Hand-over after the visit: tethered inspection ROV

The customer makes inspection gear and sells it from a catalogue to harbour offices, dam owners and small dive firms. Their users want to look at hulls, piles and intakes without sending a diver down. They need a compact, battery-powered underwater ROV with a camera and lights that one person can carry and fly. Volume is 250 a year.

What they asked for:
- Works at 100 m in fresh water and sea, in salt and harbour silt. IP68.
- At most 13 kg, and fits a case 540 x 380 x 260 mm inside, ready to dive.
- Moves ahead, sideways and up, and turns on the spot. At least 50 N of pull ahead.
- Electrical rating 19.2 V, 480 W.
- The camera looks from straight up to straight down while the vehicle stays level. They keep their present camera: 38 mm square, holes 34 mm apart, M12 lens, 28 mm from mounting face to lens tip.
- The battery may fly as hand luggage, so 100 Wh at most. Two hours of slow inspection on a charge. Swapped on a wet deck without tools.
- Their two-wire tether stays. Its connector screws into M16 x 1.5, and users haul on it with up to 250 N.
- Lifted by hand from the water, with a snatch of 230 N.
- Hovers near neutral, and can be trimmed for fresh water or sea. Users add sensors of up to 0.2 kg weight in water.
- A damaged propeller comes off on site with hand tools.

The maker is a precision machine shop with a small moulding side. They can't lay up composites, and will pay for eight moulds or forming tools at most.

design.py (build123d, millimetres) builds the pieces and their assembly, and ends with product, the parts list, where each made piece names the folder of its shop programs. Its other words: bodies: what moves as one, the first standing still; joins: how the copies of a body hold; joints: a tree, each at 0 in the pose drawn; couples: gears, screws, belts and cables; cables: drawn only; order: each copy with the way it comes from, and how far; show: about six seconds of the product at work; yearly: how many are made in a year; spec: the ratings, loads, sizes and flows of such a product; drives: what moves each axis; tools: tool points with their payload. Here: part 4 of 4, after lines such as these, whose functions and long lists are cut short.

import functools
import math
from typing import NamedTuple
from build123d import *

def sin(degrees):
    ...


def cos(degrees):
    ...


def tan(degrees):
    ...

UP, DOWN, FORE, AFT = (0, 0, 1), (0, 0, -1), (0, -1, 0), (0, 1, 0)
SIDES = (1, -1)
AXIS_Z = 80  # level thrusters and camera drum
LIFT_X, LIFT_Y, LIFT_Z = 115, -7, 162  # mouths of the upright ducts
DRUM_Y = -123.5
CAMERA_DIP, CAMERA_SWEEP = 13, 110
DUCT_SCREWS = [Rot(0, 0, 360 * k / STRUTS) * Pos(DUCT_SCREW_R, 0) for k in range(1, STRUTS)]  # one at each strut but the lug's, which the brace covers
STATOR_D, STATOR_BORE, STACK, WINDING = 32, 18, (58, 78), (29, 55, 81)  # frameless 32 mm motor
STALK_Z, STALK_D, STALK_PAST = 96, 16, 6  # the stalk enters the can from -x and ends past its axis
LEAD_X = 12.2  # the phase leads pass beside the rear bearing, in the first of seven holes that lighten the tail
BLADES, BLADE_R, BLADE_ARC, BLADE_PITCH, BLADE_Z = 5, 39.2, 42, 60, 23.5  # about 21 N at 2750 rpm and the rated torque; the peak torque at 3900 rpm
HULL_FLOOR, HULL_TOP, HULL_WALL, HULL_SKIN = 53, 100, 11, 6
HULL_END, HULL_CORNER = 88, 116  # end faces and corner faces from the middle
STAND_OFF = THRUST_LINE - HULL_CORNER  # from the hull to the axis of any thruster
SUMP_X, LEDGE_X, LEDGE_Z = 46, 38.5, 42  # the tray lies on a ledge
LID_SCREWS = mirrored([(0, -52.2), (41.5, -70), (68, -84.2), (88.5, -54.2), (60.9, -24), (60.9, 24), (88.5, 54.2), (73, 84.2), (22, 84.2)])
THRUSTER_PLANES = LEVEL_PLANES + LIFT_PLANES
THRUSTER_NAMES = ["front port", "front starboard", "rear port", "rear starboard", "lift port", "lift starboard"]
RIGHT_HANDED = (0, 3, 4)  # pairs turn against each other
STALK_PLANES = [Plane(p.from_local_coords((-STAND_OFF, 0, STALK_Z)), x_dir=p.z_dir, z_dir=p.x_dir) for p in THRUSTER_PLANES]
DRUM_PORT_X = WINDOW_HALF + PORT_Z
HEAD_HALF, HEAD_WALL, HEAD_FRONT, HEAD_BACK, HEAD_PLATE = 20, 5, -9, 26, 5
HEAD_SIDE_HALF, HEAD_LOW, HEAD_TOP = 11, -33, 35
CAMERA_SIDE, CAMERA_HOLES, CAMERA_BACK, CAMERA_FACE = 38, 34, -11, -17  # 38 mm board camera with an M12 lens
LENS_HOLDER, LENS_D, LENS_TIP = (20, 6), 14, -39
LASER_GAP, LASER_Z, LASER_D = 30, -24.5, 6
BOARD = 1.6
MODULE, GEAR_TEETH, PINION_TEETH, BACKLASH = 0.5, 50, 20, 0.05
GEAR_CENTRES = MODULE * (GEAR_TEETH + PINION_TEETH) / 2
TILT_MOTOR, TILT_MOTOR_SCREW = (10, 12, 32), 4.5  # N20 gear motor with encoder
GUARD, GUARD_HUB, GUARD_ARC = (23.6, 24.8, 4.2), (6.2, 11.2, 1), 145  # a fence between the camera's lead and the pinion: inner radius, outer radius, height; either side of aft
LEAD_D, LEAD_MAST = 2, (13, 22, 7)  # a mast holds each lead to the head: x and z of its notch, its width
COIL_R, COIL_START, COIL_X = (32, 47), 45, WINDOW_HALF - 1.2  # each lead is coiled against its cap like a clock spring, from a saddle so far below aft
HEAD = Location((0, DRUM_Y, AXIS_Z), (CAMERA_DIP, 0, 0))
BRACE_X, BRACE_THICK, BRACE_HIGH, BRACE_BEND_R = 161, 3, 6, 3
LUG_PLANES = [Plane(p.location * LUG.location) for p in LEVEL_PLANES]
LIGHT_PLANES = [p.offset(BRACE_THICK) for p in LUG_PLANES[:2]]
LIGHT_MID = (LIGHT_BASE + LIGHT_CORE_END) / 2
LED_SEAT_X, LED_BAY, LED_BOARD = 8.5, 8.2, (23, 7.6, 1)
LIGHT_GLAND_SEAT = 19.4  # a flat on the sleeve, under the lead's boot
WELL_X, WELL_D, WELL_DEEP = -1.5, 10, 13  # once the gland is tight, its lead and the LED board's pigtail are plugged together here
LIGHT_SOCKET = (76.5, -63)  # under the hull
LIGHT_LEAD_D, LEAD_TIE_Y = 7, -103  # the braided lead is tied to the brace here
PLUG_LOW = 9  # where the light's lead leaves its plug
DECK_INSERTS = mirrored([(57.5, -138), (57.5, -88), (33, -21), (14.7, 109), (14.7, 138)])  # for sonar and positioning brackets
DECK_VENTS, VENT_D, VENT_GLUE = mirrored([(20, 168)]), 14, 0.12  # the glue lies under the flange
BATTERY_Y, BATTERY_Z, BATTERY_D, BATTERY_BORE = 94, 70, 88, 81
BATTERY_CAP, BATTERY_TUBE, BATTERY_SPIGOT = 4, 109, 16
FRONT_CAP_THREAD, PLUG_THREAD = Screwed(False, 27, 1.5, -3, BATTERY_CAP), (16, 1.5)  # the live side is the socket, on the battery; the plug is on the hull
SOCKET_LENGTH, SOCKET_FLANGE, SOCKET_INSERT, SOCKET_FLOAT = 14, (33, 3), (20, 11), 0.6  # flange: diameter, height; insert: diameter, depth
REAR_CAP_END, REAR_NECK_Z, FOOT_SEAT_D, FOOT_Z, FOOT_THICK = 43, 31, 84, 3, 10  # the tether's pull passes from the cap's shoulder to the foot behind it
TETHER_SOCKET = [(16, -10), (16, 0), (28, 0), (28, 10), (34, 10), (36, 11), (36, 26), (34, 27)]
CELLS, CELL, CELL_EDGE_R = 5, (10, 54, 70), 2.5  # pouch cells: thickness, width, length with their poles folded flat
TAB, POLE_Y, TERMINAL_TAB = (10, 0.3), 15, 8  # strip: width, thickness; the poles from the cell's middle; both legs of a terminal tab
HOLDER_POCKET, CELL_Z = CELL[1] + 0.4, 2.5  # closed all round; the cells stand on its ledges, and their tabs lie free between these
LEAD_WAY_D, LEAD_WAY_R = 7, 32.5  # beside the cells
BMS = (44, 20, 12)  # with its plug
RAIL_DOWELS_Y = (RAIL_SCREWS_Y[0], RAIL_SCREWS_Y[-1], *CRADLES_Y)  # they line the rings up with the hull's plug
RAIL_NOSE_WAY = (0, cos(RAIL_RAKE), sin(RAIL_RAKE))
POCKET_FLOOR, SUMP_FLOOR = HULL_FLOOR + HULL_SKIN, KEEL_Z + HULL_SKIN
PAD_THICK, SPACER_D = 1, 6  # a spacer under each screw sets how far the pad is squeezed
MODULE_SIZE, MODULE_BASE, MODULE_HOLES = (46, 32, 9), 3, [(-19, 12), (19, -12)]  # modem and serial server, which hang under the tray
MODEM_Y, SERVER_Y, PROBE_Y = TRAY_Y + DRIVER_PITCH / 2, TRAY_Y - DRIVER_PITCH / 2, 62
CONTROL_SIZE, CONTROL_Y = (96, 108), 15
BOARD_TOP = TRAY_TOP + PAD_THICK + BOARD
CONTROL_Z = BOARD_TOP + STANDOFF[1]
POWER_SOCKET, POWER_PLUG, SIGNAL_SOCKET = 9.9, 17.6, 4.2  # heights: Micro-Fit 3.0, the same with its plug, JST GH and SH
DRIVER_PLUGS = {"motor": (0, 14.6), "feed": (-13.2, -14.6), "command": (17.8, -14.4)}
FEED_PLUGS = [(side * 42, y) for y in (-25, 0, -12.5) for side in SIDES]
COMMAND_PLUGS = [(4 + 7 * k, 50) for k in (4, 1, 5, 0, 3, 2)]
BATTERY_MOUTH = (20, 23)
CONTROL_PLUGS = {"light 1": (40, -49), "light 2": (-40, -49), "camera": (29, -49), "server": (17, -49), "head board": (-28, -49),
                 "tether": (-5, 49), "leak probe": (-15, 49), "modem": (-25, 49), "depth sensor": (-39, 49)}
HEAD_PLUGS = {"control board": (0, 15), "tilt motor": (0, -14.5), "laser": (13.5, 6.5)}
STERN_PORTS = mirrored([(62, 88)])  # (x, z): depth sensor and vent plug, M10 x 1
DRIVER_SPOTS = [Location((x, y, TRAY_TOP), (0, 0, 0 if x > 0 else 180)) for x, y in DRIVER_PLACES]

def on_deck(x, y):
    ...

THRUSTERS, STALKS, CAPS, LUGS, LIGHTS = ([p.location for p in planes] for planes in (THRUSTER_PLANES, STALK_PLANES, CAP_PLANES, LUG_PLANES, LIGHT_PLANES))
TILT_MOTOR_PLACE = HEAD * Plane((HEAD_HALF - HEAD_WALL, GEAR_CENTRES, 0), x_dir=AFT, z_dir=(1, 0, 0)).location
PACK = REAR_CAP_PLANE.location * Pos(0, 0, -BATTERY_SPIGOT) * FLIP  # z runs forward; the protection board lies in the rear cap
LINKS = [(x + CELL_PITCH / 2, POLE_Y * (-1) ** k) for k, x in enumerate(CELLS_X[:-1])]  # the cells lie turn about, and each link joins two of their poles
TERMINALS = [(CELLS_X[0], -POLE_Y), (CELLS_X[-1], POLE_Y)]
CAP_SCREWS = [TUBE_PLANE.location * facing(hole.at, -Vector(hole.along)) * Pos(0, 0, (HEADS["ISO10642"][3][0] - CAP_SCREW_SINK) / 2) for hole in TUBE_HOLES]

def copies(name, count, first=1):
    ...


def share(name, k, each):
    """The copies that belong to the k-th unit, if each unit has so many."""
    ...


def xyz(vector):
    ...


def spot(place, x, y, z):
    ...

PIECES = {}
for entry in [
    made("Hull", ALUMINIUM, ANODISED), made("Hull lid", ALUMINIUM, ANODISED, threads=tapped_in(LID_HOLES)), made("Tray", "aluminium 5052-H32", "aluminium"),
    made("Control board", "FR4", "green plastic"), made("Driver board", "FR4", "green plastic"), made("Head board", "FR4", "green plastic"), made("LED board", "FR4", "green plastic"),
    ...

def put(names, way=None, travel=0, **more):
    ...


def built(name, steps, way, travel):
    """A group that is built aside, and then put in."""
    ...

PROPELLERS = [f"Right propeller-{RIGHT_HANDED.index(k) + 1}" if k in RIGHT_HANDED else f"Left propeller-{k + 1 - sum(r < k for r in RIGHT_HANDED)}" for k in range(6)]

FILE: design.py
def thruster_steps(k):
    one, name = lambda piece: f"{piece}-{k + 1}", THRUSTER_NAMES[k]
    tail, out = THRUSTER_PLANES[k].z_dir, THRUSTER_PLANES[k].x_dir
    front_bearing, rear_bearing = zip(share("Motor bearing inner", k, 2), share("Motor bearing outer", k, 2))
    bushes, washers = share("Propeller bush", k, 2), share("Thrust washer", k, 2)
    rotor = [put(one("Motor shaft")), put(one("Motor rotor"), -tail, 65), put(list(rear_bearing), tail, 8), put(list(front_bearing), -tail, 30), put(one("Bearing carrier"), -tail, 38),
             put(one("Coupling hub"), -tail, 18), put(one("Inner magnet"), -tail, 16)]
    cup = [put(one("Barrier cup")), put(one("Wear sleeve"), -tail, 25), put(one("Cup seal"), tail, 15), put(one("Propeller pin"), -tail, 8)]
    wheel = [put(PROPELLERS[k]), put(bushes[0], -tail, 6), put(bushes[1], tail, 30), put(one("Outer magnet"), tail, 20), put(one("Wear ring"), tail, 8)]
    duct = built(f"{name} duct", [put(one("Duct rear")), put(share("Lug insert", k, 2), LUG_PLANES[k].z_dir, 6)], -tail, 30) if k < 4 else [put(one("Duct rear"), -tail, 30)]
    thruster = [put(one("Motor can")), put(one("Motor stator"), -tail, 48), put(one("Motor spring"), -tail, 52), *built(f"{name} rotor", rotor, -tail, 52), *duct,
                *built(f"{name} cup", cup, -tail, 35), put(washers[1], -tail, 18), *built(f"{name} wheel", wheel, -tail, 40), put(washers[0], -tail, 6),
                put(one("Duct front") if k < 4 else f"Lift duct front-{k - 3}", -tail, 32), put(share("Duct screw", k, len(DUCT_SCREWS)), tail, 22)]
    return [*built(f"{name} thruster", thruster, out, 28), put(one("Tail seal"), tail, 4), put(one("Tail eye"), tail, 28)]


def stalk_steps(k):
    out = STALK_PLANES[k].z_dir
    stalk = [put(f"Stalk-{k + 1}"), put(f"Stalk foot seal-{k + 1}", -out, 6), put(f"Stalk head seal-{k + 1}", out, 22)]
    return [*built(f"{THRUSTER_NAMES[k]} stalk", stalk, out, 10), put(share("Stalk screw", k, 4), out, 12)]


def side_steps(k):
    """Brace and light of the port (0) or the starboard (1) side."""
    one, out = lambda piece: f"{piece}-{k + 1}", (SIDES[k], 0, 0)
    axis, ahead = LIGHT_PLANES[k].z_dir, LIGHT_PLANES[k].x_dir
    light = [put(one("Light body")), put(one("LED board"), ahead, 12), put(one("Light base seal"), axis, 16), put(one("Light seal"), axis, 5), put(one("Light sleeve"), axis, 18),
             put(one("Light gland"), -ahead, 12), *built(f"bung {k + 1}", [put(one("Light bung")), put(one("Bung seal"), -axis, 4)], axis, 8),
             put(one("Light lid"), axis, 5), put(share("Light lid screw", k, 4), axis, 7)]
    return [put(one("Side brace"), out, 25), *(put(share("Brace screw", lug, 2), LUG_PLANES[lug].z_dir, 12) for lug in (k, k + 2)),
            put([f"Cable tie-{k + 1}", f"Cable tie-{k + 3}"], in_place="tied"), *built(f"light {k + 1}", light, axis, 6), put(share("Light screw", k, 2), axis, 22), put(one("Light plug"), DOWN, 10),
            put(one("Lead tie"), in_place="tied")]


def drum_steps():
    port, starboard = (1, 0, 0), (-1, 0, 0)
    lens, top = Vector(0, -cos(CAMERA_DIP), -sin(CAMERA_DIP)), Vector(0, -sin(CAMERA_DIP), cos(CAMERA_DIP))
    head = [put("Camera carrier-1"), put(["Tilt bearing inner-1", "Tilt bearing outer-1"], port, 6), put("Tilt spring-1", starboard, 9), put(["Tilt bearing inner-2", "Tilt bearing outer-2"], starboard, 9),
            put(["Tilt motor-1", "Tilt motor shaft-1"], starboard, 50), put(copies("Tilt motor screw", 2), port, 8), put("Tilt pinion-1", port, 6),
            put("Camera-1", lens, 6), put(copies("Camera post", 4), lens, 13), put("Laser block-1", lens, 14), put(copies("Laser screw", 4), lens, 15), put(copies("Laser", 2), lens, 12),
            put("Head board-1", top, 5), put(copies("Head board screw", 2), top, 9)]
    left = [put("Drum cap-2"), put("Window seal-2", port, 6), put("Pivot-1", port, 12), put("Dowel-2", port, 12), put("Lead saddle-2", port, 8)]
    drum = [put("Drum cap-1"), put("Window seal-1", starboard, 6), put("Dowel-1", starboard, 12), put("Lead guard-1", starboard, 12), put("Tilt gear-1", starboard, 12), put("Lead saddle-1", starboard, 8),
            *built("head", head, starboard, 14), put("Window-1", starboard, 55), *built("starboard cap", left, starboard, 12),
            put(copies("Drum grommet", 8)[::2], AFT, 8), put(copies("Drum grommet", 8)[1::2], FORE, 8), put(copies("Drum spacer", 4), FORE, 22)]
    sleeves = [step for k in (0, 1) for step in built(f"sleeve {k + 1}", [put(f"Cable sleeve-{k + 1}"), put(f"Sleeve seal-{2 * k + 1}", FORE, 5), put(f"Sleeve seal-{2 * k + 2}", AFT, 5)], FORE, 18)]
    return [*sleeves, *built("drum", drum, FORE, 40), put(copies("Drum washer", 4), FORE, 4), put(copies("Drum screw", 4), FORE, 32)]


TRAY_STEPS = [put("Tray-1"), put(["Modem-1", "Serial server-1"], DOWN, 5), put(copies("Module screw", 4), DOWN, 10), put(copies("Driver pad", 6), UP, 4), put(copies("Driver spacer", 12), UP, 4),
              put(copies("Driver board", 6), UP, 4), put(copies("Driver screw", 6), UP, 8)]
# All six tabs are welded while the stack lies open, their leads already soldered on; then the holders go over its ends
STACK_STEPS = [put("Cell-1"), *(put(name, (-1, 0, 0), 4) for k in range(1, CELLS) for name in (f"Cell pad-{k}", f"Cell-{k + 1}"))]
PACK_STEPS = [*STACK_STEPS, put(copies("Cell tab", CELLS - 1) + copies("Terminal tab", 2), AFT, 3), put("Cell holder-1", AFT, 22), put("Cell holder-2", FORE, 14),
              put("Pack wrap-1", FORE, 80), put("Pack cushion-1", FORE, 5), put("Protection board-1", AFT, 3)]
CAP_SCREW_STEPS = [put(f"Cap screw-{k + 1}", place.z_axis.direction, 10) for k, place in enumerate(CAP_SCREWS)]
# The socket's leads are drawn aft through the holders, beside the cells, and plugged in behind it before the rear cap is pushed home
BATTERY_STEPS = [put("Battery tube-1"),
                 *built("front cap", [put("Battery front cap-1"), put("Battery seal-1", AFT, 6), put(["Battery socket-1", "Socket insert-1"], FORE, 16), put("Relief valve-1", FORE, 10)], FORE, 18), *CAP_SCREW_STEPS[:4],
                 *built("pack", PACK_STEPS, AFT, 110), *built("rear cap", [put("Battery rear cap-1"), put("Battery seal-2", FORE, 6), put("Tether socket-1", AFT, 12)], AFT, 18), *CAP_SCREW_STEPS[4:],
                 put("Battery foot-1", DOWN, 20), put("Foot screw-1", DOWN, 27)]
RAIL_STEPS = [step for k in (0, 1) for step in built(f"rail {k + 1}", [put(f"Rail-{k + 1}"), put(share("Rail dowel", k, len(RAIL_DOWELS_Y)), UP, 5)], DOWN, 10)]
CRADLE_STEPS = [put("Cradle-1"), put(copies("Guide rod", 2), AFT, 10), put("Cradle-2", AFT, 10)]
FLOAT_STEPS = [put("Float core-1"), put("Float shell-1", UP, 80), put(copies("Handle anchor", 2), DOWN, 92), put(copies("Deck insert", len(DECK_INSERTS)), UP, 8),
               *(put(f"Deck vent-{k + 1}", on_deck(*at).z_axis.direction, 14) for k, at in enumerate(DECK_VENTS)), put("Handle-1", UP, 5), put(copies("Handle screw", 2), UP, 14)]
# Leads are threaded with bare crimps, which then go into their housings. All thrusters are plugged to their drivers before the control board covers them
ORDER = [put("Hull-1"), put("Leak probe-1", UP, 80), put(["Depth sensor-1", "Vent plug-1", "Battery plug-1"], AFT, 17), put(copies("Light socket", 2), DOWN, 10),
         put(copies("Anode", 2), DOWN, 5), put(copies("Anode screw", 2), DOWN, 18),
         *(step for k in (0, 1) for step in (put(f"Trim clamp-{k + 1}", DOWN, 35), put(share("Clamp screw", k, 2), (SIDES[k], 0, 0), 18))),
         *(step for k in range(6) for step in stalk_steps(k)), *drum_steps(), *(step for k in range(6) for step in thruster_steps(k)),
         put(copies("Cheek", 2), FORE, 85), *(put(share(name, k, 2), (SIDES[k], 0, 0), 18) for k in (0, 1) for name in ("Cheek washer", "Cheek screw")),
         *built("tray", TRAY_STEPS, UP, 70), put(copies("Tray screw", 2) + copies("Standoff", 4), UP, 14), put("Control board-1", UP, 28), put(copies("Control screw", 4), UP, 8),
         put("Lid seal-1", UP, 4), put("Hull lid-1", UP, 75), put(copies("Lid screw", len(LID_SCREWS)), UP, 14), put(copies("Post stud", 4), UP, 10), put(copies("Post", 4), UP, 12),
         put(copies("Shoulder float", 2), UP, 62), put(copies("Shoulder float", 2, 3), DOWN, 60), put(copies("Wing float", 2), DOWN, 35), put("Belly float-1", DOWN, 5), *(step for k in (0, 1) for step in side_steps(k)),
         *RAIL_STEPS, put([name for k in (0, 1) for name in share("Rail screw", k, 5)[:3]], DOWN, 32), put(copies("Rail nose screw", 4), -Vector(RAIL_NOSE_WAY), 6),
         *built("cradles", CRADLE_STEPS, UP, 110), put([name for k in (0, 1) for name in share("Rail screw", k, 5)[3:]], DOWN, 32),
         put(copies("Trim weight", 2), DOWN, 25), *(put(share("Weight screw", k, 2), (SIDES[k], 0, 0), 22) for k in (0, 1)), put(copies("Trim rod", 2), FORE, 160), put(copies("Trim screw", 2), DOWN, 14),
         put(copies("Trim nut", 2), DOWN, 8), *built("battery", BATTERY_STEPS, AFT, 145), put(copies("Battery latch", 2), AFT, 20), *built("float", FLOAT_STEPS, UP, 95), put(copies("Knob", 4), UP, 14)]

# Screws, studs and tail eyes in metal take medium thread locker; knobs and the screws of anodes and trim weights take grease
JOINS = [
    ["Leak probe-1", "Hull-1", "glue"], *([name, "Hull-1", "glue"] for name in ("Belly float-1", *copies("Wing float", 2), *copies("Shoulder float", 4))),
    ["Lead guard-1", "Drum cap-1", "glue"], *([f"Lead tie-{k}", f"Side brace-{k}", "tie"] for k in (1, 2)),
    *([f"{a}-{k}", f"{b}-{k}", how] for k in range(1, 7) for a, b, how in (
        ("Motor stator", "Motor can", "glue"), ("Motor rotor", "Motor shaft", "glue"), ("Coupling hub", "Motor shaft", "press"), ("Inner magnet", "Coupling hub", "glue"),
        ("Propeller pin", "Barrier cup", "press"), ("Wear sleeve", "Barrier cup", "press"))),
    *([name, f"Duct rear-{k + 1}", "press"] for k in range(4) for name in share("Lug insert", k, 2)),  # knurled, and melted in
    *([f"{name}-{k + 1}", PROPELLERS[k], "glue"] for k in range(6) for name in ("Outer magnet", "Wear ring")),
    *([name, PROPELLERS[k], "press"] for k in range(6) for name in share("Propeller bush", k, 2)),
    *([name, f"Motor shaft-{k + 1}", "press"] for k in range(6) for name in share("Motor bearing inner", k, 2)),
    *([share("Motor bearing outer", k, 2)[0], f"Bearing carrier-{k + 1}", "press"] for k in range(6)),
    ["Tilt gear-1", "Drum cap-1", "press"], ["Pivot-1", "Drum cap-2", "press"], ["Tilt pinion-1", "Tilt motor shaft-1", "glue"], ["Tilt bearing outer-1", "Camera carrier-1", "glue"],
    *([f"{a}-{k}", b, how] for k in (1, 2) for a, b, how in (("Dowel", f"Drum cap-{k}", "press"), ("Laser", "Laser block-1", "glue"), ("Lead saddle", f"Drum cap-{k}", "glue"),
                                                            ("LED board", f"Light body-{k}", "glue"), ("Handle anchor", "Float core-1", "glue"), ("Deck vent", "Float shell-1", "glue"))),
    *([f"Cable tie-{k + 1}", other, "tie"] for k in range(4) for other in (f"Tail eye-{k + 1}", f"Side brace-{k % 2 + 1}")),
    ["Float core-1", "Float shell-1", "glue"], *([name, "Float core-1", "glue"] for name in copies("Deck insert", len(DECK_INSERTS))),
    *([f"{name}-{k}", f"Cell-{k + step}", how] for name, how in (("Cell tab", "weld"), ("Cell pad", "glue")) for k in range(1, CELLS) for step in (0, 1)),
    ["Terminal tab-1", "Cell-1", "weld"], ["Terminal tab-2", f"Cell-{CELLS}", "weld"], *(["Pack wrap-1", name, "press"] for name in copies("Cell holder", 2)),  # shrunk on
    ["Protection board-1", "Cell holder-1", "glue"], ["Pack cushion-1", "Cell holder-2", "glue"],
    *([name, f"Rail-{k + 1}", "press"] for k in (0, 1) for name in share("Rail dowel", k, len(RAIL_DOWELS_Y))),
]

ROTORS = {f"{name} rotor": [f"{piece}-{k + 1}" for piece in ("Motor shaft", "Motor rotor", "Coupling hub", "Inner magnet", "Outer magnet", "Wear ring")]
          + [PROPELLERS[k], *share("Motor bearing inner", k, 2), *share("Propeller bush", k, 2)] for k, name in enumerate(THRUSTER_NAMES)}
PROPELLER_JOINTS = [f"{name} propeller" for name in THRUSTER_NAMES]
HANDS = [1 if k in RIGHT_HANDED else -1 for k in range(6)]


def thrust(*turns):
    """Turns of the six propellers, each counted in the sense that pushes toward its dome."""
    return {joint: -360 * hand * n for joint, hand, n in zip(PROPELLER_JOINTS, HANDS, turns)}


def run(d, corners, body="frame"):
    """A cable's points along straight legs, whose corners are bent to three diameters and a little more."""
    corners = [Vector(corner) for corner in corners]
    ways = [(b - a).normalized() for a, b in zip(corners, corners[1:])]
    points = [(corners[0], ways[0])]
    for corner, before, after in zip(corners[1:], ways, ways[1:]):
        back = 3.1 * d * tan(before.get_angle(after) / 2)
        points += [(corner - before * back, before), (corner + after * back, after)]
    return [[body, xyz(at), xyz(way)] for at, way in [*points, (corners[-1], ways[-1])]]


def cable(d, colour, *corners, body="frame"):
    return {"d": d, "finish": f"{colour} rubber", "through": run(d, corners, body)}


def four_cores(lead, d=0.8):
    """Loose cores along the way of a lead: supply, ground and two signals."""
    for colour, way in (("red", (1, 1, 1)), ("black", (1, -1, -1)), ("red", (-1, 1, -1)), ("white", (-1, -1, 1))):
        yield {"d": d, "finish": f"{colour} rubber", "through": [[body, xyz(Vector(at) + Vector(way) * d / 2), along] for body, at, along in lead["through"]]}


def over(point, z):
    return (point[0], point[1], z)


def control_plug(x, y, high=SIGNAL_SOCKET):
    return (x, CONTROL_Y + y, CONTROL_Z + BOARD + high)


def driver_plug(k, name, high=POWER_SOCKET, aside=0):
    x, y = DRIVER_PLUGS[name]
    return spot(DRIVER_SPOTS[k], x + aside, y, PAD_THICK + BOARD + high)


def head_plug(x, y):
    return (-x, y, HEAD_TOP - 4.2)


def in_head(*corners):
    return [spot(HEAD, *corner) for corner in corners]


def in_pack(*corners):
    return [spot(PACK, *corner) for corner in corners]


LOW_LANE, HIGH_LANE = (top + POWER_PLUG + 4.6 for top in (BOARD_TOP, CONTROL_Z + BOARD))  # leads run level over the drivers' plugs, and over those of the control board
SIGNAL_LANE = CONTROL_Z + BOARD + 15
FRONT_GAP, REAR_GAP = (CONTROL_Y + end * (CONTROL_SIZE[1] / 2 + 3.5) for end in (-1, 1))  # between the control board and the walls


def phase_leads(k):
    """From the winding past the rear bearing, through the stalk, in under the control board, and down into the driver's socket."""
    side = SIDES[k % 2]
    neck = [(52, -48), (52, -48), (52, 63), (52, 48), (38, LIFT_Y), (38, LIFT_Y)][k]
    for core, colour in ((-1, "blue"), (0, "yellow"), (1, "green")):
        end = driver_plug(k, "motor", aside=3 * core)
        beside, wall = 1.5 * core * THRUSTER_PLANES[k].y_dir.dot(Vector(0, 1, 1)), -STAND_OFF - HULL_WALL - (14 if k < 4 else 4)
        inside = [spot(THRUSTERS[k], x, beside, z) for x, z in ((LEAD_X, WINDING[2]), (LEAD_X, STALK_Z), (wall, STALK_Z))]
        yield cable(1.4, colour, *inside, (side * neck[0], neck[1] + 1.5 * core, LOW_LANE), over(end, LOW_LANE), end)


def driver_leads(k):
    """The feed goes down past the control board's side, the command past its rear edge."""
    beside, command, lane = SIDES[k % 2] * (CONTROL_SIZE[0] / 2 + 3.4), driver_plug(k, "command", SIGNAL_SOCKET), LOW_LANE + 2
    for core, colour in ((-1.5, "red"), (1.5, "black")):
        start, end = control_plug(FEED_PLUGS[k][0], FEED_PLUGS[k][1] + core, POWER_SOCKET), driver_plug(k, "feed", aside=core)
        yield cable(1.4, colour, start, over(start, HIGH_LANE), (beside, start[1], HIGH_LANE), (beside, start[1], LOW_LANE), (beside * 0.65, start[1], LOW_LANE), over(end, LOW_LANE), end)
    plug = control_plug(*COMMAND_PLUGS[k])
    yield cable(1.2, "white", plug, over(plug, SIGNAL_LANE), (plug[0], REAR_GAP + 0.5, SIGNAL_LANE), (plug[0], REAR_GAP + 0.5, lane), (plug[0], REAR_GAP - 9, lane), over(command, lane), command)


def under_tray(name, colour, x, *finish):
    """From the control board over its nearer end, down through the tray's notch, and along the sump."""
    plug = PLUGS[name]
    gap = FRONT_GAP if plug[1] < 0 else REAR_GAP + 1.5
    return cable(1.2, colour, plug, over(plug, SIGNAL_LANE), (x, gap, SIGNAL_LANE), (x, gap, MODULE_LANE), *finish)


def light_leads(k):
    """From the control board to the socket; from the plug, in a loop and along the brace, to the light's boot; from the gland, with slack in the well, to the LEDs."""
    side, plane, plug = SIDES[k], LIGHT_PLANES[k], PLUGS[f"light {k + 1}"]
    socket, tied = (side * LIGHT_SOCKET[0], LIGHT_SOCKET[1], POCKET_FLOOR + 2), BRACE_X + BRACE_THICK + LIGHT_LEAD_D / 2
    loop = [((tied, LEAD_TIE_Y, AXIS_Z), AFT), ((168, -60, 80), (0, 1, -0.1)), ((157, -31, 62), (-0.55, 0.1, -0.83)), ((123, -43, 24), (-0.72, -0.3, -0.62)),
            ((91, -58, 5), (-0.9, -0.35, -0.15)), ((LIGHT_SOCKET[0] + 3, LIGHT_SOCKET[1] + 1, PLUG_LOW - 2), (-0.85, -0.3, 0.4))]
    slack = [(10 - LIGHT_GLAND_SEAT, 0, LIGHT_MID), (WELL_X - 4, 0, LIGHT_MID), (WELL_X, 2, LIGHT_MID - 2), (WELL_X + 4, 0, LIGHT_MID), (LED_SEAT_X, 0, LIGHT_MID)]
    return [cable(2, "black", plug, over(plug, SIGNAL_LANE + 3), (side * 68, -66, SIGNAL_LANE + 3), (side * 68, -66, 76), over(socket, 68), socket),
            {"d": LIGHT_LEAD_D, "finish": "#33321f rubber", "through": [["frame", spot(plane.location, -LIGHT_GLAND_SEAT - 20, 0, LIGHT_MID), xyz(-plane.x_dir)],
                                                                        *(["frame", [side * x, y, z], [side * u, v, w]] for (x, y, z), (u, v, w) in loop)]},
            cable(1, "black", *(spot(plane.location, *at) for at in slack))]


def battery_lead(colour, pin, x, z):
    """From the plug on the control board, out into the port lobe, and back along the stern wall to the hull's plug."""
    start = control_plug(BATTERY_MOUTH[0] - 8, BATTERY_MOUTH[1] + pin, 4.2)  # the plug goes so deep into its shroud
    return cable(3.5, colour, start, (x, *start[1:]), (x, PLUG_Y - 3, z), (0, PLUG_Y - 3, z))


def socket_lead(side, colour):
    """From the side of the battery's socket, along the cells, to the plug on the protection board."""
    way = side * LEAD_WAY_R
    return cable(3.2, colour, *in_pack((side * FRONT_CAP_THREAD.d / 2, 0, SOCKET_Z), (way, 0, SOCKET_Z), (way, 0, 2.5 - BMS[2]), (side * BMS[0] / 2, 0, 2.5 - BMS[2])))

def tether_lead():
    """Along the cells, then two loose turns in the rear cap, so that it can be drawn off."""
    radius, start, rise = 9, -24, 5
    straight = run(2, in_pack((0, FRONT_CAP_THREAD.d / 2, SOCKET_Z), (0, LEAD_WAY_R, SOCKET_Z), (0, LEAD_WAY_R, -1), (-radius, 16, start - 2), (-radius, 0, start - 2)))
    turns = [["frame", spot(PACK, radius * cos(a), radius * sin(a), start - rise * a / 360), xyz(Vector(spot(PACK, -sin(a), cos(a), -0.09)) - PACK.position)] for a in range(270, 811, 90)]
    return {"d": 2, "finish": "yellow rubber", "through": straight + turns + run(2, in_pack((0, 0, -45), (0, 0, -BATTERY_SPIGOT - REAR_CAP_END - TETHER_SOCKET[0][1])))[1:]}


def drum_lead(side, plug, finish):
    """Through the hull, the sleeve and the cap; from the saddle one and three quarter turns, which wind up and unwind as the head tilts; then through the mast."""
    gap, turn, mast, (inner, outer), top = side * COIL_X, DRUM_Y + GUARD[1] + LEAD_D, side * LEAD_MAST[0], COIL_R, 630 - CAMERA_DIP
    start = [plug, over(plug, 96), (side * 34, -18, 96), (side * 34, -18, AXIS_Z + 2), (side * DRUM_PORT_X, -41, AXIS_Z + 1), (side * DRUM_PORT_X, -52, AXIS_Z)]
    fixed = [*start, (side * DRUM_PORT_X, turn, AXIS_Z), (gap, turn, AXIS_Z), (gap, turn + 3, AXIS_Z - 8)]
    coil = [(inner + (outer - inner) * (angle - COIL_START) / (top - COIL_START), angle) for angle in range(COIL_START, top - 90, 45)]
    turns = [["frame", xyz((gap, DRUM_Y + r * cos(angle), AXIS_Z - r * sin(angle))), xyz((0, -sin(angle), -cos(angle)))] for r, angle in coil]
    moving = in_head((gap, 0, outer), (gap, 10, outer), (mast, 22, outer - 2), (mast, HEAD_BACK + 8, 34), (mast, HEAD_BACK + 8, LEAD_MAST[1]), *finish)
    return {"d": LEAD_D, "finish": "red rubber", "through": run(LEAD_D, fixed) + turns + run(LEAD_D, moving, "camera head")}


def terminal_lead(x, y, colour):
    """From a terminal tab, in a bow, onto the protection board."""
    end, bow = (x / 5, y / 5), -BMS[2] - 9
    return cable(2.7, colour, *in_pack((x, y, CELL_Z - TERMINAL_TAB), (x, y, bow), over(end, bow), over(end, -BMS[2])))


def balancer_lead(x, y):
    """From a link through the holder's slot to the side of the protection board."""
    return cable(0.8, "white", *in_pack((x, y, CELL_Z - TAB[1]), (x, y, -3), (x, math.copysign(BMS[1] / 2, y), -3)))


def tilt_lead(aside):
    corners = [MOTOR_PLUG, over(MOTOR_PLUG, 23), (-9, 5, 23), (-11, GEAR_CENTRES, 14), (-11, GEAR_CENTRES, TILT_MOTOR[1] / 2)]
    return cable(1.5, "red", *in_head(*((x + aside, y, z) for x, y, z in corners)), body="camera head")


def laser_lead(side, aside, colour):
    x, y = HEAD_PLUGS["laser"]
    plug, down, laser = head_plug(-side * x - aside, y), side * 11 + aside, side * LASER_GAP / 2 + aside
    return cable(0.9, colour, *in_head(plug, over(plug, 20), (down, y, 12), (down, y, LASER_Z), (laser, -2, LASER_Z), (laser, HEAD_FRONT, LASER_Z)), body="camera head")


MODULE_LANE, MODULE_X = LEDGE_Z - 6, MODULE_SIZE[0] / 2 - 9
PLUG_Y, SOCKET_Z = HULL_END - HULL_WALL, BATTERY_TUBE - BATTERY_SPIGOT + BATTERY_CAP - SOCKET_LENGTH + 2.5  # the inner end of the hull's plug; the terminals of the battery's socket, in the pack
PLUGS = {name: control_plug(*at) for name, at in CONTROL_PLUGS.items()}
MOTOR_PLUG, BOARD_PLUG = head_plug(*HEAD_PLUGS["tilt motor"]), head_plug(*HEAD_PLUGS["control board"])

# Supply rails
#   19.2 V (22 V full), 30 A, 60 A for 10 s: five pouch cells, 96 Wh, which is as much as may fly; two terminal tabs and four balancer leads > protection
#     board > battery socket and plug > XT60, 50 A fuse and 1 mOhm shunt on the control board (leads of 4 mm2). Six thrusters take 25 A rated and 50 A peak,
#     all else 1 A. The processor reads the shunt, and after 2 s above 28 A turns all throttles down together: the fuse bears 56 % for ever, and 100 % for 2 s.
#     A charge lasts 2.4 h at the 40 W of an inspection, 43 min with the level thrusters at half thrust, and 11 min with all six at their rating
#   19.2 V armed: the rail above, through the arming transistor, once 23 Ohm have charged the drivers' capacitors for 0.3 s. The processor drops it when the
#     pilot disarms, the link is lost for 1 s, the pack is flat or the leak probe is wet: this is the stop circuit, and it cuts all six drivers.
#     Cells and path have 40 mOhm, and sag by 2 V at the peak. Flat is 16 V with that sag added back; where only the sag reaches 16 V, the throttles are trimmed
#   19.2 V switched, 3 A: by a fuse of its own ahead of the main one, through the power switch on the control board. The controller's power button feeds 36 V
#     into the tether's pair for a moment, which turns it on through an optocoupler. The pair is insulated from the pack, and a 24 V Zener diode blocks whatever
#     leaks into it from there. The processor holds the switch, and lets go on command, on a flat pack, after a leak, or ten minutes after the link is lost.
#     It feeds the lights and these three:
#   12 V, 2 A: converter on the control board > modem 0.25 A, camera 0.25 A
#   5 V, 1 A: converter on the control board > serial server 0.15 A, throttle buffer, head board, tilt motor 0.2 A (0.6 A stalled), lasers 0.04 A
#   3.3 V, 0.2 A: regulator on the control board > processor, inertial sensor, current amplifier, depth sensor, leak probe
# Loads and inputs
#   Thrusters, 4.2 A each, 8.4 A peak: a 10 A fuse and a driver board each (12 A bridge), by a feed of 2 x 0.75 mm2 and a 5 V command pair; three phase leads of
#     0.75 mm2 run through the stalk; their Micro-Fit plugs take 8.5 A and that wire. They have no brake and no encoder: the driver reads the back EMF
#   Tilt motor and its encoder: bridge and two inputs on the head board, by six cores. Lasers: a transistor on the head board, a pair each
#   Head board with compass: 5 V and serial line, through the starboard cap. Camera: one lead through the port cap, whose 12 V pair
#     ends at the control board and whose Ethernet pairs run on to the serial server
#   Lights, 0.35 A each: a constant-current driver on the control board > socket > plug > braided lead > gland > plug in the well > LED board
#   Depth sensor: I2C, four cores. Leak probe: one input, a pair
#   Link: tether socket > a pair through the battery > control board > modem > Ethernet > serial server, which switches the video through and gives the processor its UART
CABLES = [
    terminal_lead(*TERMINALS[0], "black"), terminal_lead(*TERMINALS[1], "red"), *(balancer_lead(*link) for link in LINKS),
    socket_lead(1, "red"), socket_lead(-1, "black"), tether_lead(),
    battery_lead("red", -3.6, 55.5, BATTERY_Z - 4), battery_lead("black", 3.6, 51.5, BATTERY_Z - 0.4),
    cable(1.2, "yellow", PLUGS["tether"], over(PLUGS["tether"], SIGNAL_LANE), (-4, PLUG_Y - 3, SIGNAL_LANE), (-4, PLUG_Y - 3, BATTERY_Z + 2), (-4, PLUG_Y, BATTERY_Z - 1)),
    *(lead for k in range(6) for lead in (*phase_leads(k), *driver_leads(k))), *light_leads(0), *light_leads(1),
    under_tray("modem", "white", -25, (-25, MODEM_Y, MODULE_LANE), (-MODULE_X, MODEM_Y, MODULE_LANE)),
    under_tray("leak probe", "white", -15, (-15, PROBE_Y + 4, MODULE_LANE), (-15, PROBE_Y, SUMP_FLOOR + 2)),
    under_tray("server", "white", 19, (19, SERVER_Y, MODULE_LANE), (MODULE_X, SERVER_Y, MODULE_LANE)),
    under_tray("camera", "red", 25, (25, SERVER_Y + 4, MODULE_LANE), (MODULE_X, SERVER_Y + 4, MODULE_LANE)),
    cable(1.2, "blue", (MODULE_X, SERVER_Y + 10, MODULE_LANE), (27, SERVER_Y + 10, MODULE_LANE), (27, MODEM_Y, MODULE_LANE), (MODULE_X, MODEM_Y, MODULE_LANE)),
    cable(2, "white", PLUGS["depth sensor"], over(PLUGS["depth sensor"], 94), (-20, 54, 94), (STERN_PORTS[0][0], 54, 94), (STERN_PORTS[0][0], 66, STERN_PORTS[0][1]),
          (STERN_PORTS[0][0], HULL_END - HULL_WALL - 2, STERN_PORTS[0][1])),
    drum_lead(1, PLUGS["camera"], [(LEAD_MAST[0], 15, LEAD_MAST[1]), (4, 4, 3), (4, CAMERA_BACK, 3)]),
    *four_cores(drum_lead(-1, PLUGS["head board"], [(-LEAD_MAST[0], BOARD_PLUG[1], LEAD_MAST[1]), over(BOARD_PLUG, LEAD_MAST[1]), BOARD_PLUG])),
    *four_cores(tilt_lead(1)), tilt_lead(-1),  # the encoder's, and the motor's pair
    *(laser_lead(side, aside, colour) for side in SIDES for aside, colour in ((0.5, "red"), (-0.5, "black"))),
]

product = {
    "name": "Inspection",
    "yearly": 250,
    "pieces": PIECES,
    "bodies": {"frame": [], **ROTORS,
               "camera head": ["Camera carrier-1", "Camera-1", "Laser block-1", "Head board-1", "Tilt motor-1", *copies("Camera post", 4), *copies("Laser", 2), *copies("Laser screw", 4),
                               *copies("Head board screw", 2), *copies("Tilt motor screw", 2), *copies("Tilt bearing outer", 2), "Tilt spring-1"],
               "tilt pinion": ["Tilt pinion-1", "Tilt motor shaft-1"]},
    "joins": JOINS,
    "joints": [*({"name": joint, "type": "hinge", "on": "frame", "moves": body, "at": spot(plane.location, 0, 0, BLADE_Z), "axis": xyz(plane.z_dir)}
                 for joint, body, plane in zip(PROPELLER_JOINTS, ROTORS, THRUSTER_PLANES)),
               {"name": "camera tilt", "type": "hinge", "on": "frame", "moves": "camera head", "at": [0, DRUM_Y, AXIS_Z], "axis": [1, 0, 0], "range": [-CAMERA_SWEEP - CAMERA_DIP, CAMERA_SWEEP - CAMERA_DIP]},
               {"name": "pinion", "type": "hinge", "on": "camera head", "moves": "tilt pinion", "at": spot(TILT_MOTOR_PLACE, 0, 0, 0), "axis": [1, 0, 0]}],
    "couples": [{"follows": "pinion", "drive": "camera tilt", "ratio": GEAR_TEETH / PINION_TEETH, "between": ["Tilt pinion-1", "Tilt gear-1"]}],
    "drives": [*({"joint": joint, "by": [f"Motor stator-{k + 1}", f"Motor rotor-{k + 1}"], "rated": 0.15, "peak": 0.3, "speed": 24000, "brake": False} for k, joint in enumerate(PROPELLER_JOINTS)),
               {"joint": "camera tilt", "by": ["Tilt motor-1", "Tilt motor shaft-1"], "rated": 0.2, "peak": 0.5, "speed": 60, "brake": False}],
    "tools": [{"on": "Camera-1", "at": spot(HEAD, 0, LENS_TIP, 0), "payload_kg": 0}],
    "cables": CABLES,
    "order": ORDER,
    "show": [{"light": True, "seconds": 0.5},
             {"move": {**thrust(0, 0, 0, 0, -3, -3), "camera tilt": 70}, "seconds": 1.5},
             {"move": {**thrust(4, 4, -4, -4, -4, -4), "camera tilt": -CAMERA_DIP}, "seconds": 1.5},
             {"move": {**thrust(6, 2, -6, -2, -4, -4), "camera tilt": -100}, "seconds": 1.5},
             {"move": {**thrust(6, 2, -6, -2, 0, 0), "camera tilt": 0}, "seconds": 1.5}],
    "spec": {"size": [333.2, 480.6, 228], "grams": 11600, "volts": 19.2, "watts": 480, "ip": 68,
             "loads": [{"on": "Handle-1", "newtons": 230, "way": [0, 0, 1]}, {"on": "Tether socket-1", "newtons": 250, "way": [0, 1, 0]}]},  # twice its weight; the tether's working load
}
